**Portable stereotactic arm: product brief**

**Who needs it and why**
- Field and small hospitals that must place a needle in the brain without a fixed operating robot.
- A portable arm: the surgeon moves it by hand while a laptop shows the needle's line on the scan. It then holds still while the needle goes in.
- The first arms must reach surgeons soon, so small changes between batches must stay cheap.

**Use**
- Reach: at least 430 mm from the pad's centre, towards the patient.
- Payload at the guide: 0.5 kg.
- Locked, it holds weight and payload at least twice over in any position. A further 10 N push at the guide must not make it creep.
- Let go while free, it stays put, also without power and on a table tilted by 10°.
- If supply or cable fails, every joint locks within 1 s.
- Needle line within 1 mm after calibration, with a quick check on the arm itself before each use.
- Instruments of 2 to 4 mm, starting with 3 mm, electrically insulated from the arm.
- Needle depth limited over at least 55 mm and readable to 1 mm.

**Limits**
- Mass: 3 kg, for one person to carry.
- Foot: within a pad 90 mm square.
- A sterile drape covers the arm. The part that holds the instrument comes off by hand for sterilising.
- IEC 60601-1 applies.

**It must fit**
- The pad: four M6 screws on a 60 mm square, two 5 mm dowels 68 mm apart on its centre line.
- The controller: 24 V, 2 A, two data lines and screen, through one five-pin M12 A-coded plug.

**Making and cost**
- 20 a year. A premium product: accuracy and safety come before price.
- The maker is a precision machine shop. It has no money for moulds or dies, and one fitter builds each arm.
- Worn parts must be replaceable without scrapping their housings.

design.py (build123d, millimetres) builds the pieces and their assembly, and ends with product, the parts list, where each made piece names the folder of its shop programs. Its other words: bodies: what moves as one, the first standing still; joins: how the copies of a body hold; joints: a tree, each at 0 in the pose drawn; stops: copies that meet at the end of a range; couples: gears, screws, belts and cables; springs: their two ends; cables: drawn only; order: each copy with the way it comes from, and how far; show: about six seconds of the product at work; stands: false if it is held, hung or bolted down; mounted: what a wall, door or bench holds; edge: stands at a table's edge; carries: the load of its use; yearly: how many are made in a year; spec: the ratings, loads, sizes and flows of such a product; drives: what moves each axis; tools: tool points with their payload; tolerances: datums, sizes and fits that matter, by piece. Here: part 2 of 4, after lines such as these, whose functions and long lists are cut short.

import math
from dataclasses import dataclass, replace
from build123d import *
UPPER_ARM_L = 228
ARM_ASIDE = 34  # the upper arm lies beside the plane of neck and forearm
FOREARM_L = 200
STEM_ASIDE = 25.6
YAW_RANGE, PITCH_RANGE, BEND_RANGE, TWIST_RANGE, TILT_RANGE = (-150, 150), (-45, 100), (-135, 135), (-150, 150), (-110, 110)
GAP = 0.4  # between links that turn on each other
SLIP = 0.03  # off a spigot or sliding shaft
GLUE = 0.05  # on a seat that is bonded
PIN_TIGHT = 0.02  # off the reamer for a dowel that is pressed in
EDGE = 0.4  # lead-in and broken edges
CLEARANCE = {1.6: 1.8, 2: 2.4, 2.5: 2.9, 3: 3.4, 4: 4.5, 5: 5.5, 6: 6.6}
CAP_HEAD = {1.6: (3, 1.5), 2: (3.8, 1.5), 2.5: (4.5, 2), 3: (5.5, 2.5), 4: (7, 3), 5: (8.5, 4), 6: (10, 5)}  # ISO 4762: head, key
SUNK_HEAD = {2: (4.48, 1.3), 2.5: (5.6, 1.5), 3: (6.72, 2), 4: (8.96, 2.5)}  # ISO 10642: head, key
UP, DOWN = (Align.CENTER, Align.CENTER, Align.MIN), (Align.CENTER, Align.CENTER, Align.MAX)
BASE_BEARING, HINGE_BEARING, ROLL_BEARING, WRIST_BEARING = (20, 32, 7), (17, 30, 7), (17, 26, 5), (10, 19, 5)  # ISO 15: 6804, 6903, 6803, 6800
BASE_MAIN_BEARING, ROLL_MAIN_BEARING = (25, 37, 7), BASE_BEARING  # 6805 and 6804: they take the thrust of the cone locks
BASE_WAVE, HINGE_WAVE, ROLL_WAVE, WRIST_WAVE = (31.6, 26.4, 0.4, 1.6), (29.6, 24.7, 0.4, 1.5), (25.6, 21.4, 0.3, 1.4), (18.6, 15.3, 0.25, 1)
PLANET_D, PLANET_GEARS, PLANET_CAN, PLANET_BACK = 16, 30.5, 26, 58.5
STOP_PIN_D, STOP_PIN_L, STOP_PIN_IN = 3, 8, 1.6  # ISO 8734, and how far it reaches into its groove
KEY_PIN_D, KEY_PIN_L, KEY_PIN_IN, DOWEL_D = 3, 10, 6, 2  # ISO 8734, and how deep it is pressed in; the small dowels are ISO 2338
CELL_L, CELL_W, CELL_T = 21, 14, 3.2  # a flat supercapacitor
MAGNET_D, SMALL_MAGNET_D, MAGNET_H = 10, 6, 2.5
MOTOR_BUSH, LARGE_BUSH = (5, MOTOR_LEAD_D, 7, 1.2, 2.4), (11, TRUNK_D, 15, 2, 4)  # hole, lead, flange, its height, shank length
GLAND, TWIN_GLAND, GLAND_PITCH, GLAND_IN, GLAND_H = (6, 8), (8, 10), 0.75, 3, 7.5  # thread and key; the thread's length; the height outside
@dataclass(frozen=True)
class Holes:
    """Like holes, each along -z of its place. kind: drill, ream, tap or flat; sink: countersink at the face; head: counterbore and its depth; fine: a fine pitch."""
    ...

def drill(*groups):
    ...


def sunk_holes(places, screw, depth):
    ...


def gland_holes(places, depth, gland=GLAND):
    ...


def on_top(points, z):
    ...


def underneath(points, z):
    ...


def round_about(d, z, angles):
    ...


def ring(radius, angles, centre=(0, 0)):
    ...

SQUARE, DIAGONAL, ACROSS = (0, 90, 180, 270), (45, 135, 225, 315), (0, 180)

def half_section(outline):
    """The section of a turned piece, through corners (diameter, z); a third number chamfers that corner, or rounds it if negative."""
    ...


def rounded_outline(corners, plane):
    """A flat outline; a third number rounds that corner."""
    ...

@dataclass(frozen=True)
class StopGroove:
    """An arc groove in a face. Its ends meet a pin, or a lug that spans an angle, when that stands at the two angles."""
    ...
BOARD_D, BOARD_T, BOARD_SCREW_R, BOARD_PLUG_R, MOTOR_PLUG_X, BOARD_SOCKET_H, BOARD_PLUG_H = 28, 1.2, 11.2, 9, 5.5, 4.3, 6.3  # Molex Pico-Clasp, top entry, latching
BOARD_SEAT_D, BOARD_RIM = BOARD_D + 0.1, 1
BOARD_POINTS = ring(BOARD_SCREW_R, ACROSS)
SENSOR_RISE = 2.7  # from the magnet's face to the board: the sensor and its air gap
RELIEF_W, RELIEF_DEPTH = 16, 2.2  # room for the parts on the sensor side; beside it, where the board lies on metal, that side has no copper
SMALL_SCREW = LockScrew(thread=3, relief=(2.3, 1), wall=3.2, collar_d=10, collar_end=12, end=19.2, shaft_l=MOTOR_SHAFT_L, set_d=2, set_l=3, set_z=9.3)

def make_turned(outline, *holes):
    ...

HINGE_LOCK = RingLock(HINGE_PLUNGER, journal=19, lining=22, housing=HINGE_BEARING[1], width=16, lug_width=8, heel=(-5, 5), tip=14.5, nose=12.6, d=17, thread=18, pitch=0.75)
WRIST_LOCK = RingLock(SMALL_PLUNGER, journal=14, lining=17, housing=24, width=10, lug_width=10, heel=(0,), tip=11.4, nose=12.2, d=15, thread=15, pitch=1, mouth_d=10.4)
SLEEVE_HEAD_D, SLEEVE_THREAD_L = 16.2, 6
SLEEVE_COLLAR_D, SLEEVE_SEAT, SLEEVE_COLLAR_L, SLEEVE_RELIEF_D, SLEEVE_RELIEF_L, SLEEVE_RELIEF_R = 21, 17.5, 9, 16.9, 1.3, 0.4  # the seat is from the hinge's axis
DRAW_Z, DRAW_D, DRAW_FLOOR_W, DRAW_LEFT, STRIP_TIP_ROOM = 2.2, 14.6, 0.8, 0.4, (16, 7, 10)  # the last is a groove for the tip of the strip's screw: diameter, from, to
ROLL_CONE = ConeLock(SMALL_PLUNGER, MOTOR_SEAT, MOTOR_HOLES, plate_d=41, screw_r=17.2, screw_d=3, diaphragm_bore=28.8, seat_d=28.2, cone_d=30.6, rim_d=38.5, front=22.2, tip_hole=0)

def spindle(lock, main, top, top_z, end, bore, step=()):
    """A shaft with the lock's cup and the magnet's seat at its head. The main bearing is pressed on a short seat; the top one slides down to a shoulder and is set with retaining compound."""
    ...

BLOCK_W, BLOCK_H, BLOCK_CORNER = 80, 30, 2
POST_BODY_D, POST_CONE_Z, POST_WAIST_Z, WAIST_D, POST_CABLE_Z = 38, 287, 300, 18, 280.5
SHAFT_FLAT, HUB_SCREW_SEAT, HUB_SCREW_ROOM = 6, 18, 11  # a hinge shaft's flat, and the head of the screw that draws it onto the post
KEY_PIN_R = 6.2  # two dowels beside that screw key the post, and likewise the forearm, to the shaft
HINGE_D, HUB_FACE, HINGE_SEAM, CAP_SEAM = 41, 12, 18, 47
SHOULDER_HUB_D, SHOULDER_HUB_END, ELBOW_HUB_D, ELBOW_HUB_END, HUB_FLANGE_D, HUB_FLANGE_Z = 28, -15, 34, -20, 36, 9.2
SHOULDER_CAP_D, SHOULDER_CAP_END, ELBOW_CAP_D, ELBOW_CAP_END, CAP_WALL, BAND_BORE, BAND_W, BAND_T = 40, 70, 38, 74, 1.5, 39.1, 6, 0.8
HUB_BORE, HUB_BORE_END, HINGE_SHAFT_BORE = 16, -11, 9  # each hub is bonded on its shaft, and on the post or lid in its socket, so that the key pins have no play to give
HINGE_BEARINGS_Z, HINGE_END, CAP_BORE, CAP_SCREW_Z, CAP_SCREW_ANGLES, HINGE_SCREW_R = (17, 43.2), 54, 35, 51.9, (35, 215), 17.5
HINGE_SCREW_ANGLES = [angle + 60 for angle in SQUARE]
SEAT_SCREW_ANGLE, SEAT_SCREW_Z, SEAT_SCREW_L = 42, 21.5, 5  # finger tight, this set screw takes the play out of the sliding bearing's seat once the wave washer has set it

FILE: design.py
SHOULDER_STOP = StopGroove(13.3, 6, (90 + PITCH_RANGE[0], 90 + PITCH_RANGE[1]), 2.3, span=20)
ELBOW_STOP = replace(SHOULDER_STOP, angles=(180 + BEND_RANGE[0], 180 + BEND_RANGE[1]))
HINGE_SEAT_END = HINGE_BEARINGS_Z[1] + HINGE_BEARING[2]
HINGE_MAGNET = HINGE_END - SENSOR_RISE
HUB_SOCKET_DEPTH = HUB_FLANGE_D / 2 - SHAFT_FLAT + 0.2  # the post bears on the shaft's flat
HUB_SOCKET = Holes(round_about(HUB_FLANGE_D, 0, [0]), WAIST_D, HUB_SOCKET_DEPTH, "flat")


def hub(d, end, rounding):
    return [(0, end), (d, end, -rounding), (d, HUB_FLANGE_Z), (HUB_FLANGE_D, HUB_FLANGE_Z, 0.3), (HUB_FLANGE_D, HUB_FACE, 0.3), (HUB_BORE, HUB_FACE, 0.3), (HUB_BORE, HUB_BORE_END - 0.5), (0, HUB_BORE_END - 0.5)]


SHOULDER_HUB, ELBOW_HUB = hub(SHOULDER_HUB_D, SHOULDER_HUB_END, 5), hub(ELBOW_HUB_D, ELBOW_HUB_END, 13)


def make_hub(outline, stop):
    with BuildPart() as part:
        revolve(half_section(outline), Axis.Z)
        extrude(stop.sketch(HUB_FACE), amount=-stop.depth, mode=Mode.SUBTRACT)
        drill(HUB_SOCKET)
    return part.part


def make_shoulder_hub():
    return make_hub(SHOULDER_HUB, SHOULDER_STOP)


def make_elbow_hub():
    return make_hub(ELBOW_HUB, ELBOW_STOP)


SHAFT_COLLAR_D, HINGE_LINING_Z = HINGE_BEARING[0] + 3.4, ARM_ASIDE - HINGE_LOCK.width / 2
HINGE_SHAFT = [(0, HUB_BORE_END), (HUB_BORE - GLUE, HUB_BORE_END, 0.6), (HUB_BORE - GLUE, HUB_FACE), (HINGE_BEARING[0], HUB_FACE, 0.2), (HINGE_BEARING[0], HINGE_BEARINGS_Z[0] + HINGE_BEARING[2]),
               (SHAFT_COLLAR_D, HINGE_BEARINGS_Z[0] + HINGE_BEARING[2]), (SHAFT_COLLAR_D, HINGE_LINING_Z), (HINGE_LOCK.journal, HINGE_LINING_Z), (HINGE_LOCK.journal, HINGE_BEARINGS_Z[1], 0.2),
               (HINGE_BEARING[0], HINGE_BEARINGS_Z[1]), (HINGE_BEARING[0], HINGE_MAGNET, 0.5), (MAGNET_D + GLUE, HINGE_MAGNET), (MAGNET_D + GLUE, HINGE_MAGNET - MAGNET_H),
               (HINGE_SHAFT_BORE, HINGE_MAGNET - MAGNET_H), (HINGE_SHAFT_BORE, HUB_FACE), (0, HUB_FACE)]
HINGE_LINING = HINGE_LOCK.lining_outline(HINGE_LOCK.width)
SHAFT_FLAT_END = WAIST_D / 2 + 0.3
SHAFT_SCREW_HOLE = Holes(round_about(2 * SHAFT_FLAT, 0, [0]), 6, SHAFT_FLAT + HUB_BORE / 2, "tap", True)
SHAFT_KEY_HOLES = Holes([place for z in (-KEY_PIN_R, KEY_PIN_R) for place in round_about(2 * SHAFT_FLAT, z, [0])], KEY_PIN_D + 0.02, KEY_PIN_L - KEY_PIN_IN + 0.5, "ream")


def make_hinge_shaft():
    with BuildPart() as shaft:
        revolve(half_section(HINGE_SHAFT), Axis.Z)
        with Locations((SHAFT_FLAT, 0, SHAFT_FLAT_END)):
            Box(HUB_BORE, HUB_BORE, 2 * HUB_BORE, align=(Align.MIN, Align.CENTER, Align.MAX), mode=Mode.SUBTRACT)
        drill(SHAFT_SCREW_HOLE, SHAFT_KEY_HOLES)
    return shaft.part


HINGE_DRUM = [(HINGE_BEARING[1], HINGE_SEAM, EDGE), (HINGE_D, HINGE_SEAM, 0.5), (HINGE_D, CAP_SEAM, EDGE), (CAP_BORE - 0.05, CAP_SEAM), (CAP_BORE - 0.05, HINGE_END + BOARD_RIM, EDGE),
              (BOARD_SEAT_D, HINGE_END + BOARD_RIM, 0.3), (BOARD_SEAT_D, HINGE_END), (HINGE_BEARING[0] + 1.5, HINGE_END),
              (HINGE_BEARING[0] + 1.5, HINGE_SEAT_END + 0.7), (HINGE_BEARING[1] - 6, HINGE_SEAT_END + 0.7), (HINGE_BEARING[1] - 6, HINGE_SEAT_END), (HINGE_BEARING[1], HINGE_SEAT_END)]
DRUM_LOCK_HOLE = HINGE_LOCK.sleeve_hole(HINGE_D, ARM_ASIDE, (SLEEVE_COLLAR_D + GLUE, HINGE_D / 2 - SLEEVE_SEAT))
DRUM_RING_HOLES = HINGE_LOCK.heel_holes(HINGE_D, ARM_ASIDE)
DRUM_COVER_HOLES = Holes(underneath(ring(HINGE_SCREW_R, HINGE_SCREW_ANGLES), HINGE_SEAM), 2.5, 6.5, "tap")
DRUM_SEAT_THREAD = Holes(round_about(HINGE_D, SEAT_SCREW_Z, [SEAT_SCREW_ANGLE]), 3, (HINGE_D - HINGE_BEARING[1]) / 2 + 0.3, "tap", True)
DRUM_BOARD_HOLES = Holes(on_top(BOARD_POINTS, HINGE_END), 2, HINGE_END - HINGE_SEAT_END - 0.6, "tap", True)
DRUM_CAP_HOLES = Holes(round_about(CAP_BORE, CAP_SCREW_Z, CAP_SCREW_ANGLES), 2, 4.4, "tap")


def board_relief(z):
    with BuildSketch(Plane.XY.offset(z)) as relief:
        RectangleRounded(RELIEF_W, BOARD_D - 2, 4)
    return relief.sketch


def make_hinge_drum():
    with BuildPart() as drum:
        revolve(half_section(HINGE_DRUM), Axis.Z)
        extrude(board_relief(HINGE_END), amount=-RELIEF_DEPTH, mode=Mode.SUBTRACT)
        drill(DRUM_LOCK_HOLE, DRUM_RING_HOLES, DRUM_COVER_HOLES, DRUM_SEAT_THREAD, DRUM_BOARD_HOLES, DRUM_CAP_HOLES)
    return drum.part


HINGE_COVER_Z, HINGE_WAVE_Z = HUB_FACE + GAP, HINGE_BEARINGS_Z[0] - HINGE_WAVE[3]
HINGE_COVER = [(HINGE_BEARING[0] + 0.6, HINGE_COVER_Z), (HINGE_D, HINGE_COVER_Z, EDGE), (HINGE_D, HINGE_SEAM, 0.5), (HINGE_BEARING[1] + SLIP, HINGE_SEAM, 0.3), (HINGE_BEARING[1] + SLIP, HINGE_WAVE_Z),
               (HINGE_BEARING[0] + 0.6, HINGE_WAVE_Z)]
HINGE_COVER_HOLES = Holes(underneath(ring(HINGE_SCREW_R, HINGE_SCREW_ANGLES), HINGE_COVER_Z), 2.7, HINGE_SEAM - HINGE_COVER_Z, through=True, head=(4.7, 2.6))


def make_hinge_cover():
    with BuildPart() as cover:
        revolve(half_section(HINGE_COVER), Axis.Z)
        extrude(SHOULDER_STOP.lug(0, HINGE_COVER_Z), amount=-SHOULDER_STOP.lug_height)
        drill(HINGE_COVER_HOLES)
    return cover.part


# Each cap is thick where its glands are screwed in, and has its joint's cell bonded under its crown
CELL_ROOM_D, CELL_X, CROWN_D, CROWN_T, CROWN_TAPER_Z, CROWN_GLAND_R = 32, -3.5, 32, 2.6, 61.5, 10.6
ELBOW_GLAND_Z, ELBOW_GLAND_ANGLES, ELBOW_BORE_STEP = 65.5, (-6, 66, 30), 59
SHOULDER_CEILING, ELBOW_CEILING = SHOULDER_CAP_END - CROWN_T, ELBOW_CAP_END - CAP_WALL
SHOULDER_CAP = [(CAP_BORE, CAP_SEAM, EDGE), (SHOULDER_CAP_D, CAP_SEAM, 0.3), (SHOULDER_CAP_D, CROWN_TAPER_Z), (CROWN_D, SHOULDER_CAP_END), (0, SHOULDER_CAP_END), (0, SHOULDER_CEILING),
                (CELL_ROOM_D, SHOULDER_CEILING), (CELL_ROOM_D, CROWN_TAPER_Z + 3), (CAP_BORE, CROWN_TAPER_Z)]
SHOULDER_CAP_HOLES = sunk_holes(round_about(SHOULDER_CAP_D, CAP_SCREW_Z, CAP_SCREW_ANGLES), 2, 3)
SHOULDER_CAP_CABLE_HOLES = gland_holes(on_top(ring(CROWN_GLAND_R, (90, 270, 0)), SHOULDER_CAP_END), CROWN_T)  # the last is the motor's
ELBOW_CAP = [(CAP_BORE, CAP_SEAM, 0.3), (ELBOW_CAP_D, CAP_SEAM, 0.5), (ELBOW_CAP_D, ELBOW_CAP_END, -3), (0, ELBOW_CAP_END), (0, ELBOW_CEILING), (CELL_ROOM_D, ELBOW_CEILING),
             (CELL_ROOM_D, ELBOW_BORE_STEP + 1.5), (CAP_BORE, ELBOW_BORE_STEP)]
ELBOW_CAP_HOLES = sunk_holes(round_about(ELBOW_CAP_D, CAP_SCREW_Z, CAP_SCREW_ANGLES), 2, 2)
ELBOW_CAP_CABLE_HOLES = gland_holes(round_about(ELBOW_CAP_D, ELBOW_GLAND_Z, ELBOW_GLAND_ANGLES), 3.5)  # the last is the motor's


def make_shoulder_cap():
    return make_turned(SHOULDER_CAP, SHOULDER_CAP_HOLES, SHOULDER_CAP_CABLE_HOLES)


def make_elbow_cap():
    return make_turned(ELBOW_CAP, ELBOW_CAP_HOLES, ELBOW_CAP_CABLE_HOLES)


def make_hinge_lining():
    return make_turned(HINGE_LINING)


# ---------------------------------------------------------------- upper arm; z from the shoulder, x up, y along the hinges
ARM_D, ARM_END_D, ARM_END, ARM_TAPER, STRIP_X, STRIP_END, STRIP_W, END_SCREW_Z, STRIP_SCREW_Z = 25, 24, 16, (21, 25), 9, 29, 16.6, 37.5, 77
ARM_BORE, SLEEVE_SEAT_END, RIB_W, RIB_TOP, RIB_ROOM_W, RIB_OVER = PLANET_D + 0.2, HINGE_LOCK.reach + 0.5, 5.2, 10.5, 6.4, 1  # a rib under the strip takes its screws
GROOVE_Y, GROOVE_W, GROOVE_FLOOR, GROOVE_TOP, GROOVE_Z, GROOVE_BEND = 4.15, 2.5, 8.1, 10.6, 56, 8  # the lead's way under the strip
MOTOR_GROOVE_Y, MOTOR_GROOVE_W, MOTOR_GROOVE_FLOOR = 6.2, 1.8, 7.2  # the motors' leads lie beside it
WINDOW_Y, WINDOW_W, WINDOW_L = 2.2, 10, 24  # down to the two motors' tags
DRAW_SCREW_D, DRAW_SCREW_L, DRAW_SCREW_TIP = 4, 5, 0.4  # ISO 4027


def both_ends(*values):
    return [*values, *(UPPER_ARM_L - z for z in reversed(values))]


COLLAR_SEAT_END = SLEEVE_SEAT + SLEEVE_COLLAR_L + 0.6
ARM_HALF = [(ARM_BORE, SLEEVE_SEAT_END), (HINGE_LOCK.d + GLUE, SLEEVE_SEAT_END), (HINGE_LOCK.d + GLUE, COLLAR_SEAT_END, 0.4), (SLEEVE_COLLAR_D + GLUE, COLLAR_SEAT_END), (SLEEVE_COLLAR_D + GLUE, ARM_END),
            (ARM_END_D, ARM_END), (ARM_END_D, ARM_TAPER[0]), (ARM_D, ARM_TAPER[1])]
UPPER_ARM = ARM_HALF + [(d, UPPER_ARM_L - z, *edge) for d, z, *edge in reversed(ARM_HALF)]
ARM_DRAW_HOLES = Holes([place for z in both_ends(HINGE_LOCK.reach - DRAW_Z + DRAW_LEFT - DRAW_SCREW_TIP / 2) for place in round_about(ARM_D, z, (90, 180))], DRAW_SCREW_D, 4.5, "tap", True)
ARM_STRIP_HOLES = Holes([Pos(RIB_TOP, 0, z) * Rot(0, 90, 0) for z in both_ends(END_SCREW_Z, STRIP_SCREW_Z)], 2, RIB_TOP - ARM_BORE / 2 + 0.2, "tap", True)
STRIP_HOLES = sunk_holes([Pos(ARM_D / 2, 0, z) * Rot(0, 90, 0) for z in both_ends(END_SCREW_Z, STRIP_SCREW_Z)], 2, ARM_D / 2 - RIB_TOP)


def along_arm(x, y, length, width):
    with BuildSketch(Plane.YZ.offset(x)) as slot:
        with Locations((y, UPPER_ARM_L / 2)):
            SlotOverall(length, width, rotation=90)
    return slot.sketch


def rib(x, width):
    return along_arm(x, 0, UPPER_ARM_L - 2 * (END_SCREW_Z - RIB_OVER) + width, width)


def lead_groove(x, y=GROOVE_Y, width=GROOVE_W):
    """Along the rib, and out to the far side at both ends."""
    (first, last), side = both_ends(GROOVE_Z), GROOVE_Y + GROOVE_BEND
    with BuildSketch(Plane.YZ.offset(x)) as groove:
        with BuildLine() as path:
            CenterArc((side, first), side - y, 270, -90)
            Line((y, first), (y, last))
            CenterArc((side, last), side - y, 180, -90)
        SlotArc(path.wire(), width)
    return groove.sketch


def make_upper_arm():
    with BuildPart() as arm:
        revolve(half_section(UPPER_ARM), Axis.Z)
        with Locations(*[(0, 0, z) for z in both_ends(0)]):
            Cylinder(HINGE_D / 2, 2 * ARM_D, rotation=(90, 0, 0), mode=Mode.SUBTRACT)  # saddles for the drums
        with Locations((STRIP_X, 0, UPPER_ARM_L / 2)):
            Box(ARM_D, ARM_D, UPPER_ARM_L - 2 * STRIP_END, align=(Align.MIN, Align.CENTER, Align.CENTER), mode=Mode.SUBTRACT)
        extrude(rib(STRIP_X, RIB_W), amount=RIB_TOP - STRIP_X)
        extrude(lead_groove(GROOVE_FLOOR), amount=ARM_D, dir=(1, 0, 0), mode=Mode.SUBTRACT)
        extrude(lead_groove(MOTOR_GROOVE_FLOOR, MOTOR_GROOVE_Y, MOTOR_GROOVE_W), amount=ARM_D, dir=(1, 0, 0), mode=Mode.SUBTRACT)
        extrude(along_arm(0, WINDOW_Y, WINDOW_L, WINDOW_W), amount=ARM_D, mode=Mode.SUBTRACT)
        drill(ARM_STRIP_HOLES, ARM_DRAW_HOLES)
    return arm.part


STRIP_L = UPPER_ARM_L - 2 * STRIP_END - 0.3


def make_arm_strip():
    with BuildPart() as strip:
        with BuildSketch(Plane.XY.offset((UPPER_ARM_L - STRIP_L) / 2)):
            Circle(ARM_D / 2)
            with Locations((STRIP_X, 0)):
                Rectangle(ARM_D, STRIP_W, align=(Align.MIN, Align.CENTER), mode=Mode.INTERSECT)
        extrude(amount=STRIP_L)
        extrude(rib(STRIP_X, RIB_ROOM_W), amount=RIB_TOP - STRIP_X, mode=Mode.SUBTRACT)
        extrude(lead_groove(STRIP_X), amount=GROOVE_TOP - STRIP_X, dir=(1, 0, 0), mode=Mode.SUBTRACT)
        drill(STRIP_HOLES)
    return strip.part


# ---------------------------------------------------------------- forearm; z from the elbow
FOREARM_D, LID_NECK_END, LID_CONE_END, LID_SEAM, FOREARM_SCREW_Z = 45, 37, 45, 55, 61
BAND_D, FOREARM_STEPS, STEP_D, FOREARM_END = 41, (92, 98), 39, 129.6
SKIRT_END, SKIRT_CONE_END, SKIRT_HUB_D, SKIRT_HUB_END, TUBE_D = 131.6, 135.5, 24, 142, 18
ROLL_LOCK_Z, LID_BORE, LID_CABLE_IN, CUP_ROOM_D, ROLL_SCREW_Z, TUBE_CABLE_Z = 64, 28, 8.3, 34.5, 138.2, 153
CELL_POCKET, CELL_POCKET_Y, CELL_POCKET_Z = (CELL_W + 5.4, 8, 2.6), -14.4, 42.8  # for the roll joint's cell: width, length and corner; its wall; its floor
# The lower forearm is bonded on both steps of the spindle's tail, which reaches in round the wrist's motor; the two screws hold it if the bond should fail.
ROLL_STEP_Z, ROLL_SPINDLE_END, ROLL_SPINDLE_BORE = 140.7, 149.5, 13
FOREARM_SCREW_ANGLES = (0, 90, 180)  # the last two
ROLL_STOP = StopGroove(15.6, STOP_PIN_D, (180 - TWIST_RANGE[1], 180 - TWIST_RANGE[0]), 2)
ROLL_BEARINGS_Z = (ROLL_LOCK_Z + ROLL_CONE.shoulder, FOREARM_END - ROLL_BEARING[2])
ROLL_SHOULDER = ROLL_BEARINGS_Z[0] + ROLL_MAIN_BEARING[2]
FOREARM_LID = [(CLEARANCE[6], SHAFT_FLAT), (WAIST_D - GLUE, SHAFT_FLAT, EDGE), (WAIST_D - GLUE, LID_NECK_END, -3), (FOREARM_D, LID_CONE_END), (FOREARM_D, LID_SEAM, EDGE), (ROLL_CONE.plate_d - SLIP, LID_SEAM),
               (ROLL_CONE.plate_d - SLIP, ROLL_LOCK_Z, EDGE), (LID_BORE, ROLL_LOCK_Z, EDGE), (LID_BORE, LID_CONE_END - 1.5), (HUB_SCREW_ROOM + 3, LID_NECK_END + 2), (HUB_SCREW_ROOM + 3, LID_NECK_END - 2),
               (HUB_SCREW_ROOM, LID_NECK_END - 3.5), (HUB_SCREW_ROOM, HUB_SCREW_SEAT), (CLEARANCE[6], HUB_SCREW_SEAT)]
LID_LOCK_HOLES = Holes(on_top(ring(ROLL_CONE.screw_r, DIAGONAL), ROLL_LOCK_Z), 3, 8, "tap")
LID_KEY_HOLES = Holes(underneath(ring(KEY_PIN_R, (90, 270)), SHAFT_FLAT), KEY_PIN_D - PIN_TIGHT, KEY_PIN_IN, "ream")
LID_DRUM_HOLES = Holes(round_about(ROLL_CONE.plate_d, FOREARM_SCREW_Z, FOREARM_SCREW_ANGLES), 2.5, 7, "tap", True)
LID_LEAN = math.degrees(math.atan2(LID_CONE_END - LID_NECK_END, (FOREARM_D - WAIST_D) / 2))
LID_CABLE_HOLES = gland_holes([Rot(0, 0, angle) * Pos(FOREARM_D / 2, 0, LID_CONE_END) * Rot(0, 180 - LID_LEAN, 0) * Pos(LID_CABLE_IN, 0, 0) for angle in (65, 120)], 8)
FOREARM_DRUM = [(ROLL_CONE.plate_d, LID_SEAM, EDGE), (FOREARM_D, LID_SEAM, EDGE), (FOREARM_D, FOREARM_STEPS[0], EDGE), (BAND_D, FOREARM_STEPS[0]), (BAND_D, FOREARM_STEPS[1], 0.3), (STEP_D, FOREARM_STEPS[1]),
                (STEP_D, FOREARM_END, 0.3), (ROLL_BEARING[1], FOREARM_END, 0.3), (ROLL_BEARING[1], ROLL_BEARINGS_Z[1] - ROLL_WAVE[3]), (ROLL_WAVE[1] + 0.2, ROLL_BEARINGS_Z[1] - ROLL_WAVE[3]),
                (ROLL_WAVE[1] + 0.2, ROLL_SHOULDER + 1), (ROLL_MAIN_BEARING[1] - 3, ROLL_SHOULDER + 1), (ROLL_MAIN_BEARING[1] - 3, ROLL_SHOULDER), (ROLL_MAIN_BEARING[1], ROLL_SHOULDER),
                (ROLL_MAIN_BEARING[1], ROLL_BEARINGS_Z[0], 0.3), (CUP_ROOM_D, ROLL_BEARINGS_Z[0]), (CUP_ROOM_D, FOREARM_STEPS[0] - 2.5), (ROLL_CONE.plate_d, FOREARM_STEPS[0] - 6)]
FOREARM_DRUM_HOLES = sunk_holes(round_about(FOREARM_D, FOREARM_SCREW_Z, FOREARM_SCREW_ANGLES), 2.5, 2.5)
TIE_ANGLE, TIE_Z, TIE_STRAP, TIE_REACH = 82, 124.5, 1, 5.6  # the cable tie's eye is screwed to the drum, this far from its loop
FOREARM_TIE_THREAD = Holes(round_about(STEP_D, TIE_Z, [TIE_ANGLE]), 2, 3.5, "tap")
FOREARM_PIN_HOLE = Holes(on_top([(-ROLL_STOP.radius, 0)], FOREARM_END), STOP_PIN_D - PIN_TIGHT, STOP_PIN_L - GAP - STOP_PIN_IN, "ream")
SLEEVE_HEAD_ROOM = SLEEVE_HEAD_D + GLUE
ROLL_SPINDLE = spindle(ROLL_CONE, ROLL_MAIN_BEARING, ROLL_BEARING, ROLL_BEARINGS_Z[1] - ROLL_LOCK_Z, ROLL_SPINDLE_END - ROLL_LOCK_Z, ROLL_SPINDLE_BORE, (SLEEVE_HEAD_D, ROLL_STEP_Z - ROLL_LOCK_Z))
ROLL_SPINDLE_HOLES = Holes(round_about(ROLL_BEARING[0], ROLL_SCREW_Z - ROLL_LOCK_Z, ACROSS), 2.5, 2.3, "tap", True)
WRIST_D = 34
TUBE_END, TUBE_SHOULDER = FOREARM_L - 14.3, FOREARM_L - WRIST_LOCK.reach + SMALL_SCREW.wall  # the sleeve's head bears on the shoulder
LOWER_FOREARM = [(ROLL_BEARING[0], FOREARM_END, 0.3), (ROLL_BEARING[0] + 2.8, FOREARM_END), (ROLL_BEARING[0] + 2.8, FOREARM_END + GAP), (STEP_D, FOREARM_END + GAP, 0.3), (STEP_D, SKIRT_END),
                 (SKIRT_HUB_D, SKIRT_CONE_END), (SKIRT_HUB_D, SKIRT_HUB_END, 0.5), (TUBE_D, SKIRT_HUB_END, -1), (TUBE_D, TUBE_END), (WRIST_LOCK.d + SLIP, TUBE_END), (WRIST_LOCK.d + SLIP, TUBE_SHOULDER),
                 (SLEEVE_HEAD_ROOM, TUBE_SHOULDER), (SLEEVE_HEAD_ROOM, ROLL_STEP_Z + 0.7), (ROLL_BEARING[0], ROLL_STEP_Z + 0.3)]
SKIRT_HOLES = sunk_holes(round_about(SKIRT_HUB_D, ROLL_SCREW_Z, ACROSS), 2.5, 4)
TUBE_CABLE_HOLE = Holes(round_about(TUBE_D, TUBE_CABLE_Z, [70]), MOTOR_BUSH[0], 1.5, through=True)


def cell_pocket():
    with BuildSketch(Plane.XY.offset(CELL_POCKET_Z)) as pocket:
        with Locations((0, CELL_POCKET_Y + CELL_POCKET[1] / 2)):
            RectangleRounded(*CELL_POCKET)
    return pocket.sketch


def make_forearm_lid():
    with BuildPart() as lid:
        revolve(half_section(FOREARM_LID), Axis.Z)
        extrude(cell_pocket(), amount=ROLL_LOCK_Z, mode=Mode.SUBTRACT)
        drill(LID_LOCK_HOLES, LID_KEY_HOLES, LID_DRUM_HOLES, LID_CABLE_HOLES)
    return lid.part


def make_forearm_drum():
    with BuildPart() as drum:
        revolve(half_section(FOREARM_DRUM), Axis.Z)
        drill(FOREARM_DRUM_HOLES, FOREARM_PIN_HOLE, FOREARM_TIE_THREAD)
    return drum.part


def make_roll_spindle():
    with BuildPart() as shaft:
        revolve(half_section(ROLL_SPINDLE), Axis.Z)
        drill(ROLL_SPINDLE_HOLES)
    return shaft.part


def make_lower_forearm():
    with BuildPart() as tube:
        revolve(half_section(LOWER_FOREARM), Axis.Z)
        extrude(ROLL_STOP.sketch(FOREARM_END + GAP), amount=ROLL_STOP.depth, mode=Mode.SUBTRACT)
        with Locations((0, 0, FOREARM_L)):
            Cylinder(WRIST_D / 2, WRIST_D, rotation=(90, 0, 0), mode=Mode.SUBTRACT)  # saddle for the wrist hub
        drill(SKIRT_HOLES, TUBE_CABLE_HOLE)
    return tube.part


# ---------------------------------------------------------------- wrist; z along the hinge from the forearm toward the cap, x toward the piece's own link
WRIST_HUB_END, WRIST_HUB_FACE, WRIST_FLANGE_END, WRIST_SEAM, WRIST_GROOVE, WRIST_CAP_END = -12, 11, 14.4, 38, 49, 60
WRIST_HUB_BORE, AXLE_FOOT, AXLE_D, WRIST_SCREW_R, WRIST_CAP_BORE, WRIST_END, WRIST_CAP_SCREW_Z = WRIST_LOCK.housing, -9, 11.6, 14.2, 31, 43, 40.7
WRIST_BEARINGS_Z, STEM_SPIGOT_D, STEM_SEAT, CLIP_GROOVE = (7.5, 32), 9, 16, (9.6, 1.1)  # DIN 471 groove
RING_ROOM, WHEEL_D, AXLE_PIN_R, AXLE_PIN_L = 5.6, 23.4, 8.5, 6  # the lock lies between the axle's foot and the wheel; a dowel keys the axle
STEM_SCREW_R, STEM_SCREW_L, STEM_FLAT, STEM_FLAT_W = 12, 6, 3.5, 5  # the stem slides in and is bonded; a set screw on its flat turns it square and holds it
WRIST_GLAND_Z, WRIST_GLAND_ANGLE, WRIST_CELL_ROOM_D, WRIST_BORE_STEP = 53.8, 65, 28, 46.5
LEAD_CLIP_AT, LEAD_CLIP = (0, 13), (4, 5, 0.5, 5.5)  # on the hub's crown: bore, width, strip, and from its screw to its loop
WRIST_PIN_ANGLE = 20  # the stop pin stands beside the stem's set screw
WRIST_STOP = StopGroove(14.5, STOP_PIN_D, (180 + WRIST_PIN_ANGLE - TILT_RANGE[1], 180 + WRIST_PIN_ANGLE - TILT_RANGE[0]), 2)
WRIST_PIN_AT = ring(WRIST_STOP.radius, [WRIST_PIN_ANGLE])
STEM_D = 11
WRIST_MAGNET, WRIST_CLIP_Z, WRIST_WHEEL_Z = WRIST_END - SENSOR_RISE, WRIST_BEARINGS_Z[1] + WRIST_BEARING[2], -WRIST_LOCK.width / 2
WRIST_HUB = [(CLEARANCE[4], WRIST_HUB_END), (WRIST_D, WRIST_HUB_END, -2), (WRIST_D, WRIST_HUB_FACE, 0.3), (WRIST_HUB_BORE, WRIST_HUB_FACE, EDGE), (WRIST_HUB_BORE, AXLE_FOOT), (CLEARANCE[4], AXLE_FOOT)]
WRIST_AXLE_HOLE = sunk_holes(underneath([(0, 0)], WRIST_HUB_END), 4, AXLE_FOOT - WRIST_HUB_END)
WRIST_LOCK_HOLE, WRIST_RING_HOLE = WRIST_LOCK.sleeve_hole(WRIST_D, 0), WRIST_LOCK.heel_holes(WRIST_D, 0)
HUB_PIN_HOLE = Holes(underneath([(-AXLE_PIN_R, 0)], WRIST_HUB_END), DOWEL_D + 0.02, AXLE_FOOT - WRIST_HUB_END, "ream", True)
HUB_CLIP_THREAD = Holes(underneath([LEAD_CLIP_AT], WRIST_HUB_END), 2, 4.5, "tap")
WRIST_AXLE = [(0, AXLE_FOOT), (WRIST_HUB_BORE - SLIP, AXLE_FOOT, EDGE), (WRIST_HUB_BORE - SLIP, -RING_ROOM, 0.2), (AXLE_D, -RING_ROOM), (AXLE_D, WRIST_BEARINGS_Z[0]), (WRIST_BEARING[0], WRIST_BEARINGS_Z[0]),
              (WRIST_BEARING[0], WRIST_CLIP_Z), (CLIP_GROOVE[0], WRIST_CLIP_Z), (CLIP_GROOVE[0], WRIST_CLIP_Z + CLIP_GROOVE[1]), (WRIST_BEARING[0], WRIST_CLIP_Z + CLIP_GROOVE[1]),
              (WRIST_BEARING[0], WRIST_MAGNET, EDGE), (SMALL_MAGNET_D + GLUE, WRIST_MAGNET), (SMALL_MAGNET_D + GLUE, WRIST_MAGNET - MAGNET_H), (0, WRIST_MAGNET - MAGNET_H)]
AXLE_THREAD = Holes(underneath([(0, 0)], AXLE_FOOT), 4, 10.5, "tap")
AXLE_PIN_HOLE = Holes(underneath([(-AXLE_PIN_R, 0)], AXLE_FOOT), DOWEL_D - PIN_TIGHT, -RING_ROOM - AXLE_FOOT, "ream", True)
WHEEL_BORE = AXLE_D + 0.4
WRIST_WHEEL = [(WHEEL_BORE, WRIST_WHEEL_Z), (WRIST_LOCK.journal, WRIST_WHEEL_Z, 0.3), (WRIST_LOCK.journal, RING_ROOM), (WHEEL_D, RING_ROOM, 0.3), (WHEEL_D, WRIST_HUB_FACE + GAP), (WRIST_D, WRIST_HUB_FACE + GAP, 0.2),
               (WRIST_D, WRIST_FLANGE_END, 0.3), (WRIST_BEARING[1], WRIST_FLANGE_END, 0.3), (WRIST_BEARING[1], WRIST_BEARINGS_Z[0] - 0.3), (WHEEL_BORE, WRIST_BEARINGS_Z[0] - 0.3)]
WRIST_LINING = WRIST_LOCK.lining_outline(RING_ROOM - WRIST_WHEEL_Z)
WHEEL_HOLES = sunk_holes(underneath(ring(WRIST_SCREW_R, DIAGONAL), WRIST_HUB_FACE + GAP), 2, WRIST_FLANGE_END - WRIST_HUB_FACE - GAP)
WHEEL_PIN_HOLE = Holes(underneath(WRIST_PIN_AT, WRIST_HUB_FACE + GAP), STOP_PIN_D - PIN_TIGHT, WRIST_FLANGE_END - WRIST_HUB_FACE - GAP, "ream", True)
WRIST_PIN_Z = WRIST_HUB_FACE - STOP_PIN_IN
WRIST_PIN_HOLE = Holes(underneath(WRIST_PIN_AT, WRIST_FLANGE_END), STOP_PIN_D + 0.02, WRIST_PIN_Z + STOP_PIN_L + 0.4 - WRIST_FLANGE_END, "ream")  # the stop pin also keys wheel to drum

WRIST_DRUM = [(WRIST_BEARING[1] - SLIP, WRIST_FLANGE_END), (WRIST_D, WRIST_FLANGE_END, 0.3), (WRIST_D, WRIST_SEAM, EDGE), (WRIST_CAP_BORE - 0.05, WRIST_SEAM), (WRIST_CAP_BORE - 0.05, WRIST_END + BOARD_RIM, 0.3),
              (BOARD_SEAT_D, WRIST_END + BOARD_RIM, 0.3), (BOARD_SEAT_D, WRIST_END), (WRIST_BEARING[1], WRIST_END, 0.3), (WRIST_BEARING[1], WRIST_BEARINGS_Z[1] - WRIST_WAVE[3]), (WRIST_WAVE[1] + 0.2, WRIST_BEARINGS_Z[1] - WRIST_WAVE[3]),
              (WRIST_WAVE[1] + 0.2, WRIST_BEARINGS_Z[0] + WRIST_BEARING[2]), (WRIST_BEARING[1] - SLIP, WRIST_BEARINGS_Z[0] + WRIST_BEARING[2], 0.3)]
WRIST_STEM_HOLE = Holes(round_about(WRIST_D, STEM_ASIDE, [0]), STEM_SPIGOT_D, 11, "ream", True, head=(STEM_D + 1, WRIST_D / 2 - STEM_SEAT))
WRIST_STEM_THREAD = Holes(underneath([(STEM_SCREW_R, 0)], WRIST_FLANGE_END), 4, STEM_ASIDE - WRIST_FLANGE_END - STEM_FLAT, "tap")
WRIST_WHEEL_THREADS = Holes(underneath(ring(WRIST_SCREW_R, DIAGONAL), WRIST_FLANGE_END), 2, 6, "tap")
WRIST_BOARD_HOLES = Holes(on_top(BOARD_POINTS, WRIST_END), 2, 4, "tap")
WRIST_CAP_THREADS = Holes(round_about(WRIST_CAP_BORE, WRIST_CAP_SCREW_Z, CAP_SCREW_ANGLES), 2, 6.3, "tap", True)
WRIST_CEILING = WRIST_CAP_END - CAP_WALL
WRIST_CAP = [(WRIST_CAP_BORE, WRIST_SEAM, 0.3), (WRIST_D, WRIST_SEAM, EDGE), (WRIST_D, WRIST_GROOVE - 0.5), (WRIST_D - 1, WRIST_GROOVE - 0.5), (WRIST_D - 1, WRIST_GROOVE + 0.5), (WRIST_D, WRIST_GROOVE + 0.5),
             (WRIST_D, WRIST_CAP_END, 0.8), (0, WRIST_CAP_END), (0, WRIST_CEILING), (WRIST_CELL_ROOM_D, WRIST_CEILING), (WRIST_CELL_ROOM_D, WRIST_BORE_STEP + 1.5), (WRIST_CAP_BORE, WRIST_BORE_STEP)]
WRIST_CAP_HOLES = sunk_holes(round_about(WRIST_D, WRIST_CAP_SCREW_Z, CAP_SCREW_ANGLES), 2, 2)
WRIST_CAP_CABLE_HOLE = gland_holes(round_about(WRIST_D, WRIST_GLAND_Z, [WRIST_GLAND_ANGLE]), 4, TWIN_GLAND)


def make_wrist_hub():
    with BuildPart() as part:
        revolve(half_section(WRIST_HUB), Axis.Z)
        extrude(WRIST_STOP.sketch(WRIST_HUB_FACE), amount=-WRIST_STOP.depth, mode=Mode.SUBTRACT)
        drill(WRIST_AXLE_HOLE, WRIST_LOCK_HOLE, WRIST_RING_HOLE, HUB_PIN_HOLE, HUB_CLIP_THREAD)
    return part.part


def make_wrist_axle():
    with BuildPart() as axle:
        revolve(half_section(WRIST_AXLE), Axis.Z)
        drill(AXLE_THREAD, AXLE_PIN_HOLE)
    return axle.part


def make_wrist_wheel():
    with BuildPart() as wheel:
        revolve(half_section(WRIST_WHEEL), Axis.Z)
        drill(WHEEL_HOLES, WHEEL_PIN_HOLE)
    return wheel.part


def make_wrist_drum():
    with BuildPart() as drum:
        revolve(half_section(WRIST_DRUM), Axis.Z)
        extrude(board_relief(WRIST_END), amount=-RELIEF_DEPTH, mode=Mode.SUBTRACT)
        drill(WRIST_STEM_HOLE, WRIST_STEM_THREAD, WRIST_PIN_HOLE, WRIST_WHEEL_THREADS, WRIST_BOARD_HOLES, WRIST_CAP_THREADS)
    return drum.part


def make_wrist_cap():
    return make_turned(WRIST_CAP, WRIST_CAP_HOLES, WRIST_CAP_CABLE_HOLE)


def make_wrist_lining():
    return make_turned(WRIST_LINING)


# ---------------------------------------------------------------- stem and instrument guide; z from the wrist along the stem, x up the needle, -y the knobs' side
STEM_PIN_Z, STEM_PIN_D, DRAPE_RING_Z, DRAPE_RING = 28, 2.5, 34.5, (9, 2)
COLLAR_D, COLLAR_Z, COLLAR_END, SHANK_D, CARRIER_Z = 17, 38.5, 58.5, 10, 68
NOSE_D, NOSE_PITCH, NOSE_END, STEM_BORE, STEM_BORE_END, SHANK_FLANGE_D, SHANK_FLANGE_END, SHANK_END, SHANK_FLAT = 14, 1, 47, 7, 19, 12.6, 52, 88.5, 2.5
# The collar draws a 60 degree vee in the shank's fork onto the stem's pin, which leaves no play. Pin and fork lie off centre: turned round, the shank stands too far out for the collar to catch.
STEM_PIN_X, FORK_W, FORK_L, FORK_ROOT_R, SHANK_GAP, SHANK_PILOT_END = 0.7, 2.8, 8, 0.8, 0.2, 77.5
DRAPE_GROOVE = (DRAPE_RING_Z - 1.2, DRAPE_RING_Z + 1.2)
DRAPE_SEAT_D, STEM_FOOT, SOCKET_D = 9.2, 8, 8  # the O-ring holds the sterile drape's cuff
STEM = [(0, STEM_FOOT), (STEM_SPIGOT_D - SLIP, STEM_FOOT, EDGE), (STEM_SPIGOT_D - SLIP, STEM_SEAT), (STEM_D, STEM_SEAT, 0.2), (STEM_D, DRAPE_GROOVE[0]), (DRAPE_SEAT_D, DRAPE_GROOVE[0]), (DRAPE_SEAT_D, DRAPE_GROOVE[1]),
        (STEM_D, DRAPE_GROOVE[1]), (STEM_D, COLLAR_Z + 0.5), (NOSE_D, COLLAR_Z + 0.5, 0.7), (NOSE_D, NOSE_END, 0.7), (STEM_BORE, NOSE_END, EDGE), (STEM_BORE, STEM_BORE_END), (0, STEM_BORE_END)]
STEM_PIN_HOLE = Holes([Pos(STEM_PIN_X, -STEM_D / 2, STEM_PIN_Z) * Rot(90, 0, 0)], STEM_PIN_D - PIN_TIGHT, STEM_D, "ream", True)
COLLAR = [(NOSE_D, COLLAR_Z), (COLLAR_D, COLLAR_Z, 0.5), (COLLAR_D, COLLAR_END, 0.8), (SHANK_D + 0.2, COLLAR_END, 0.3), (SHANK_D + 0.2, SHANK_FLANGE_END), (NOSE_D - NOSE_PITCH, SHANK_FLANGE_END),
          (NOSE_D - NOSE_PITCH, NOSE_END + 1.5), (NOSE_D, NOSE_END + 1.5)]
SHANK_TIP = STEM_PIN_Z - FORK_L
TOOL_SHANK = [(0, SHANK_TIP), (STEM_BORE - SLIP, SHANK_TIP, 0.3), (STEM_BORE - SLIP, NOSE_END + SHANK_GAP), (SHANK_FLANGE_D, NOSE_END + SHANK_GAP, 0.3), (SHANK_FLANGE_D, SHANK_FLANGE_END, 0.3),
              (SHANK_D - SLIP, SHANK_FLANGE_END), (SHANK_D - SLIP, CARRIER_Z), (SOCKET_D - SLIP, CARRIER_Z), (SOCKET_D - SLIP, SHANK_END, 0.6), (0, SHANK_END)]
FORK_APEX = STEM_PIN_Z + STEM_PIN_D / 2 / math.sin(math.radians(30))
FORK_VEE = FORK_APEX - FORK_W / 2 / math.tan(math.radians(30))
FORK_CORNERS = [(STEM_PIN_X - FORK_W / 2, SHANK_TIP - 3), (STEM_PIN_X + FORK_W / 2, SHANK_TIP - 3), (STEM_PIN_X + FORK_W / 2, FORK_VEE), (STEM_PIN_X, FORK_APEX, FORK_ROOT_R), (STEM_PIN_X - FORK_W / 2, FORK_VEE)]
SOCKET_W, CARRIER_STEP, WEB_START, CARRIER_T, CARRIER_LOW, CARRIER_HIGH, LEG_Z, LEG_END, CARRIER_CORNER = 20, 88, 106, 16, -26, 28, 93, -33.5, 2.2
WEB_FRONT, SOCKET_KNOB_Z = 3, 84.5
# The carrier's socket is round only at its mouth, and takes the shank one way round. The knob screws into the shank and draws its flat onto the floor of a slot in the carrier's back.
SOCKET_SLOT_W, SOCKET_SLOT = SOCKET_D + 0.1, (SHANK_PILOT_END + 0.5, SHANK_END + 0.5)
RAIL_Z, RAIL_W, RAIL_LOW, RAIL_HIGH, RAIL_FRONT, RAIL_BACK, RAIL_LAND, DOVETAIL_H, RAIL_SCREW_X, RAIL_PIN_X = 129.5, 17, -45, 50, -5, 4, 0.5, 5, 18, 48
RAIL_NECK = RAIL_W - 2 * DOVETAIL_H * math.tan(math.radians(30))
TICK_DEPTH, TICK_L = 0.15, (2, 3.5)  # the depth scale, a tick each millimetre
NEEDLE_Y, NEEDLE_Z, HOLDER_FRONT, HOLDER_BACK, HOLDER_BORE, HOLDER_SLIT = -14.5, 112, -21, -8.5, 8, 1  # holders take 8 H7 bushes
HOLDER_T, HOLDER_Z, HOLDER_END, HOLDER_KNOB_Z, HOLDER_SLIT_END = 12, 91, 123, 97.5, 119
SLIDER_T, SLIDER_Z, SLIDER_END, SLIDER_KNOB_Z, SLIDER_SLIT_END, LIP_Z, LIP_BACK, CHEEK_L, CHEEK_Z, CHEEK_FRONT = 10, 99.5, 147, 125, 134, 117.5, 2.5, 9.5, 136, -9
KNOB_D, KNOB_H, THUMB_D, THUMB_HEAD, THUMB_Y = 10.5, 7, 7, (149.5, 158.5), -2.2
LIP_LOW, LIP_FRONT, OUTER_LIP_W, SLIDE_PLAY = -20, -7, 4, 0.1  # both lips run from here to the cheek's end, so that the slider cannot cock
# The bushes insulate the instrument from the arm. A pair is reamed for each instrument of 2 to 4 mm, and each stands out of its holder, where a finger pushes it.
INSTRUMENT_D, BUSH_PLAY, BUSH_L, BUSH_FLANGE_D, BUSH_FLANGE_H = 3, 0.05, 13.5, 10, 1.5
BUSH_BORE = INSTRUMENT_D + BUSH_PLAY
SLIDE_RANGE = (LEG_END + BUSH_FLANGE_H + BUSH_L, RAIL_PIN_X - DOWEL_D / 2)
SCALE_FROM, SCALE_TO = (round(end + LIP_LOW) for end in SLIDE_RANGE)  # it is read at the lip's lower end
FROM_FRONT, FROM_BEHIND, FROM_ABOVE, FROM_BELOW = Rot(90, 0, 0), Rot(-90, 0, 0), Rot(0, 90, 0), Rot(0, -90, 0)
FOOT_SCREW, FOOT_DOWELS = (2.5, 99.5), [(-4, 96), (-4, 103)]  # y and z in the end of the carrier's leg
CARRIER_SOCKET = Holes(underneath([(0, 0)], CARRIER_Z), SOCKET_D, SOCKET_SLOT[0] - CARRIER_Z, "ream")
CARRIER_KNOB_HOLE = Holes([Pos(0, -CARRIER_T / 2, SOCKET_KNOB_Z) * FROM_FRONT], CLEARANCE[4], CARRIER_T / 2 - SHANK_FLAT, through=True)
SHANK_THREAD = Holes([Pos(0, -SHANK_FLAT, SOCKET_KNOB_Z) * FROM_FRONT], 4, SHANK_FLAT + SOCKET_D / 2, "tap", True)
CARRIER_RAIL_HOLES = sunk_holes([Pos(x, CARRIER_T / 2, RAIL_Z) * FROM_BEHIND for x in (-RAIL_SCREW_X, RAIL_SCREW_X)], 3, CARRIER_T / 2 - RAIL_BACK)
CARRIER_FOOT_THREAD = Holes([Pos(LEG_END, *FOOT_SCREW) * FROM_BELOW], 4, 9, "tap")
CARRIER_DOWEL_HOLES = Holes([Pos(LEG_END, *at) * FROM_BELOW for at in FOOT_DOWELS], DOWEL_D - PIN_TIGHT, 5.5, "ream")
RAIL_THREADS = Holes([Pos(x, RAIL_BACK, RAIL_Z) * FROM_BEHIND for x in (-RAIL_SCREW_X, RAIL_SCREW_X)], 3, 5.2, "tap")
RAIL_PIN_HOLE = Holes([Pos(RAIL_PIN_X, RAIL_FRONT, RAIL_Z) * FROM_FRONT], DOWEL_D - PIN_TIGHT, 5.5, "ream")
HOLDER_X, SLIDER_X = LEG_END - HOLDER_T / 2, -SLIDER_T / 2
HOLDER_SEAT = Holes([Pos(LEG_END, NEEDLE_Y, NEEDLE_Z) * FROM_ABOVE], HOLDER_BORE, HOLDER_T, "ream", True)
HOLDER_KNOB_HOLE = Holes([Pos(HOLDER_X, HOLDER_FRONT, HOLDER_KNOB_Z) * FROM_FRONT], CLEARANCE[4], NEEDLE_Y - HOLDER_FRONT)
HOLDER_KNOB_THREAD = Holes([Pos(HOLDER_X, NEEDLE_Y, HOLDER_KNOB_Z) * FROM_FRONT], 4, 7, "tap")
HOLDER_FOOT_HOLE = Holes([Pos(LEG_END - HOLDER_T, *FOOT_SCREW) * FROM_BELOW], CLEARANCE[4], HOLDER_T, through=True, head=(7.5, 4))
# Holder and clamped slider are set in line on one mandrel, and the carrier's dowel holes are then drilled and reamed through the holder's
HOLDER_DOWEL_HOLES = Holes([Pos(LEG_END, *at) * FROM_ABOVE for at in FOOT_DOWELS], DOWEL_D + 0.02, HOLDER_T, "ream", True)
SLIDER_SEAT = Holes([Pos(0, NEEDLE_Y, NEEDLE_Z) * FROM_ABOVE], HOLDER_BORE, SLIDER_T, "ream", True)
SLIDER_RELIEF = Holes([Pos(0, NEEDLE_Y - 1, SLIDER_SLIT_END) * FROM_ABOVE], 4, SLIDER_T, through=True)
SLIDER_KNOB_HOLE = Holes([Pos(SLIDER_X, HOLDER_FRONT, SLIDER_KNOB_Z) * FROM_FRONT], CLEARANCE[4], NEEDLE_Y - HOLDER_FRONT)
SLIDER_KNOB_THREAD = Holes([Pos(SLIDER_X, NEEDLE_Y, SLIDER_KNOB_Z) * FROM_FRONT], 4, RAIL_FRONT - NEEDLE_Y, "tap", True)
SLIDER_THUMB_THREAD = Holes([Pos(SLIDER_X, THUMB_Y, SLIDER_END)], 3, 11.8, "tap", True)
CARRIER_END = RAIL_Z + RAIL_NECK / 2
CARRIER_CORNERS = [(-SOCKET_W / 2, CARRIER_Z), (SOCKET_W / 2, CARRIER_Z), (SOCKET_W / 2, CARRIER_STEP, CARRIER_CORNER), (CARRIER_HIGH, CARRIER_STEP, 1), (CARRIER_HIGH, CARRIER_END), (-CARRIER_HIGH, CARRIER_END),
                   (-CARRIER_HIGH, WEB_START, CARRIER_CORNER), (LEG_END, WEB_START), (LEG_END, LEG_Z), (CARRIER_LOW, LEG_Z, CARRIER_CORNER), (CARRIER_LOW, CARRIER_STEP, 1), (-SOCKET_W / 2, CARRIER_STEP, CARRIER_CORNER)]


def make_stem():
    with BuildPart() as stem:
        revolve(half_section(STEM), Axis.Z)
        with Locations((0, STEM_FLAT, STEM_SCREW_R)):
            Box(STEM_D, STEM_D, STEM_FLAT_W, align=(Align.CENTER, Align.MIN, Align.CENTER), mode=Mode.SUBTRACT)
        drill(STEM_PIN_HOLE)
    return stem.part


def make_collar():
    with BuildPart() as collar:
        revolve(half_section(COLLAR), Axis.Z)
    return collar.part


def make_tool_shank():
    with BuildPart() as shank:
        revolve(half_section(TOOL_SHANK), Axis.Z)
        extrude(rounded_outline(FORK_CORNERS, Plane.XZ), amount=STEM_BORE, both=True, mode=Mode.SUBTRACT)
        with Locations((0, -SHANK_FLAT, SHANK_PILOT_END)):
            Box(SHANK_D, SHANK_D, SHANK_END, align=(Align.CENTER, Align.MAX, Align.MIN), mode=Mode.SUBTRACT)
        drill(SHANK_THREAD)
    return shank.part


def make_carrier():
    with BuildPart() as carrier:
        extrude(rounded_outline(CARRIER_CORNERS, Plane.XZ), amount=CARRIER_T / 2, both=True)
        with Locations((0, WEB_FRONT, WEB_START), (0, RAIL_BACK, RAIL_Z - RAIL_NECK / 2)):
            Box(BLOCK_W, CARRIER_T, BLOCK_W, align=(Align.CENTER, Align.MAX, Align.MIN), mode=Mode.SUBTRACT)  # the web, and the rebate for the rail
        with BuildSketch(Plane.XZ.offset(SHANK_FLAT)):
            SlotCenterPoint((0, sum(SOCKET_SLOT) / 2), (0, SOCKET_SLOT[1]), SOCKET_SLOT_W)
        extrude(amount=-CARRIER_T, mode=Mode.SUBTRACT)
        drill(CARRIER_SOCKET, CARRIER_KNOB_HOLE, CARRIER_RAIL_HOLES, CARRIER_FOOT_THREAD, CARRIER_DOWEL_HOLES)
    return carrier.part


def flank(y):
    """The rail's half width."""
    return RAIL_W / 2 - (y - RAIL_FRONT - RAIL_LAND) * math.tan(math.radians(30))


def dovetail(side, play=0.0):
    """A section in y and z, from the corners of one side; the play is on the thumb screw's side."""
    return [(y, RAIL_Z + z + play) for y, z in side] + [(y, RAIL_Z - z) for y, z in reversed(side)]


RAIL_ROOT = RAIL_FRONT + RAIL_LAND + DOVETAIL_H
RAIL_SECTION = dovetail([(RAIL_FRONT, RAIL_W / 2), (RAIL_FRONT + RAIL_LAND, RAIL_W / 2), (RAIL_ROOT, RAIL_NECK / 2), (RAIL_BACK, RAIL_NECK / 2)])


def tick_length(x):
    return TICK_L[x % 5 == 0]


def make_rail():
    with BuildPart() as rail:
        extrude(rounded_outline(RAIL_SECTION, Plane.YZ.offset(RAIL_LOW)), amount=RAIL_HIGH - RAIL_LOW, dir=(1, 0, 0))
        for length in TICK_L:
            with BuildSketch(Plane.XY.offset(RAIL_Z + RAIL_W / 2)):
                with Locations(*[(x, RAIL_FRONT) for x in range(SCALE_FROM, SCALE_TO + 1) if tick_length(x) == length]):
                    RegularPolygon(TICK_DEPTH, 4)
            extrude(amount=-length, mode=Mode.SUBTRACT)
        drill(RAIL_THREADS, RAIL_PIN_HOLE)
    return rail.part


def holder_slit(start, end):
    with Locations((0, NEEDLE_Y, start)):
        Box(2 * BLOCK_W, HOLDER_SLIT, end - start, align=UP, mode=Mode.SUBTRACT)


HOLDER_CORNERS = [(HOLDER_FRONT, HOLDER_Z, 1.5), (CARRIER_T / 2, HOLDER_Z, 1.5), (CARRIER_T / 2, WEB_START), (HOLDER_BACK, WEB_START, CARRIER_CORNER), (HOLDER_BACK, HOLDER_END, 1.5), (HOLDER_FRONT, HOLDER_END, 1.5)]
SLIDER_CORNERS = [(HOLDER_FRONT, SLIDER_Z, 1), (HOLDER_BACK, SLIDER_Z, 1), (HOLDER_BACK, LIP_Z), (LIP_BACK, LIP_Z), (LIP_BACK, SLIDER_END), (HOLDER_FRONT, SLIDER_END)]
# Clamped, the groove's floor and lower flank bear on the rail. The bush's seat is placed from these two faces, so that both bushes are then in line.
SLIDER_GROOVE = dovetail([(RAIL_FRONT, flank(RAIL_FRONT)), (RAIL_ROOT - 0.3, flank(RAIL_ROOT - 0.3)), (LIP_BACK + 1, flank(RAIL_ROOT - 0.3))], SLIDE_PLAY)
LIP_W = 2 * RAIL_Z - CHEEK_Z - LIP_Z


def make_guide_holder():
    with BuildPart() as holder:
        extrude(rounded_outline(HOLDER_CORNERS, Plane.YZ.offset(LEG_END)), amount=HOLDER_T, dir=(-1, 0, 0))
        holder_slit(HOLDER_Z, HOLDER_SLIT_END)
        drill(HOLDER_SEAT, HOLDER_KNOB_HOLE, HOLDER_KNOB_THREAD, HOLDER_FOOT_HOLE, HOLDER_DOWEL_HOLES)
    return holder.part


def make_slider():
    with BuildPart() as slider:
        extrude(rounded_outline(SLIDER_CORNERS, Plane.YZ), amount=SLIDER_T, dir=(-1, 0, 0))
        with Locations((0, CHEEK_FRONT, CHEEK_Z)):
            Box(CHEEK_L, LIP_BACK - CHEEK_FRONT, SLIDER_END - CHEEK_Z, align=(Align.MIN, Align.MIN, Align.MIN))  # the cheek
        for z, wide in ((LIP_Z, LIP_W), (CHEEK_Z, OUTER_LIP_W)):
            with Locations((LIP_LOW, LIP_FRONT, z)):
                Box(CHEEK_L - LIP_LOW, LIP_BACK - LIP_FRONT, wide, align=(Align.MIN, Align.MIN, Align.MIN))
        extrude(rounded_outline(SLIDER_GROOVE, Plane.YZ), amount=BLOCK_W, both=True, mode=Mode.SUBTRACT)
        holder_slit(SLIDER_Z, SLIDER_SLIT_END)
        drill(SLIDER_SEAT, SLIDER_RELIEF, SLIDER_KNOB_HOLE, SLIDER_KNOB_THREAD, SLIDER_THUMB_THREAD)
    return slider.part


def knob(head_d, head_h, thread, length, tip):
    """A knurled head on z = 0, with its thread below."""
    return [(0, -length), *tip, (thread, 0), (head_d, 0, EDGE), (head_d, head_h, 0.7), (0, head_h)]


SOCKET_KNOB_L, SOCKET_KNOB_NECK, HOLDER_KNOB_L, KNOB_RUN_OUT = 11.5, (7, 2), 11.5, 1.1
THUMB_TIP = RAIL_Z + flank(THUMB_Y)  # the point of its cone lies on the rail's flank
THUMB_L = THUMB_HEAD[0] - THUMB_TIP - 0.2
HOLDER_KNOB = knob(KNOB_D, KNOB_H, 4, HOLDER_KNOB_L, [(4, -HOLDER_KNOB_L, 0.5)])
SOCKET_KNOB = [(0, -SOCKET_KNOB_L), (4, -SOCKET_KNOB_L, 0.5), (4, 0), (SOCKET_KNOB_NECK[0], 0), SOCKET_KNOB_NECK, (KNOB_D, SOCKET_KNOB_NECK[1], EDGE), (KNOB_D, SOCKET_KNOB_NECK[1] + KNOB_H, 0.7),
               (0, SOCKET_KNOB_NECK[1] + KNOB_H)]
THUMB_SCREW = knob(THUMB_D, THUMB_HEAD[1] - THUMB_HEAD[0], 3, THUMB_L, [(0.4 * math.tan(math.radians(60)), -THUMB_L), (3, -THUMB_L - 0.2 + 1.5 * math.tan(math.radians(30)))])
GUIDE_BUSH = [(BUSH_BORE, -BUSH_L), (HOLDER_BORE - 0.015, -BUSH_L, EDGE), (HOLDER_BORE - 0.015, 0), (BUSH_FLANGE_D, 0), (BUSH_FLANGE_D, BUSH_FLANGE_H, 0.2), (BUSH_BORE, BUSH_FLANGE_H, 0.5)]


def make_holder_knob():
    return make_turned(HOLDER_KNOB)


def make_socket_knob():
    return make_turned(SOCKET_KNOB)


def make_thumb_screw():
    return make_turned(THUMB_SCREW)


def make_guide_bush():
    return make_turned(GUIDE_BUSH)


# ---------------------------------------------------------------- bought parts
def hex_socket(key, top, depth):
    with BuildSketch(Plane.XY.offset(top)) as socket:
        RegularPolygon(key / 2, 6, major_radius=False)
    return extrude(socket.sketch, amount=-depth, mode=Mode.SUBTRACT)


def make_cap_screw(d, length):
    head, key = CAP_HEAD[d]
    with BuildPart() as screw:
        revolve(half_section([(0, -length), (d, -length, 0.12 * d), (d, 0), (head, 0), (head, d, 0.1 * d), (0, d)]), Axis.Z)
        hex_socket(key, d, 0.55 * d)
    return screw.part


def make_sunk_screw(d, length):
    head, key = SUNK_HEAD[d]
    with BuildPart() as screw:
        revolve(half_section([(0, -length), (d, -length, 0.1 * d), (d, (d - head) / 2), (head, 0), (0, 0)]), Axis.Z)
        hex_socket(key, 0, 0.44 * d)
    return screw.part
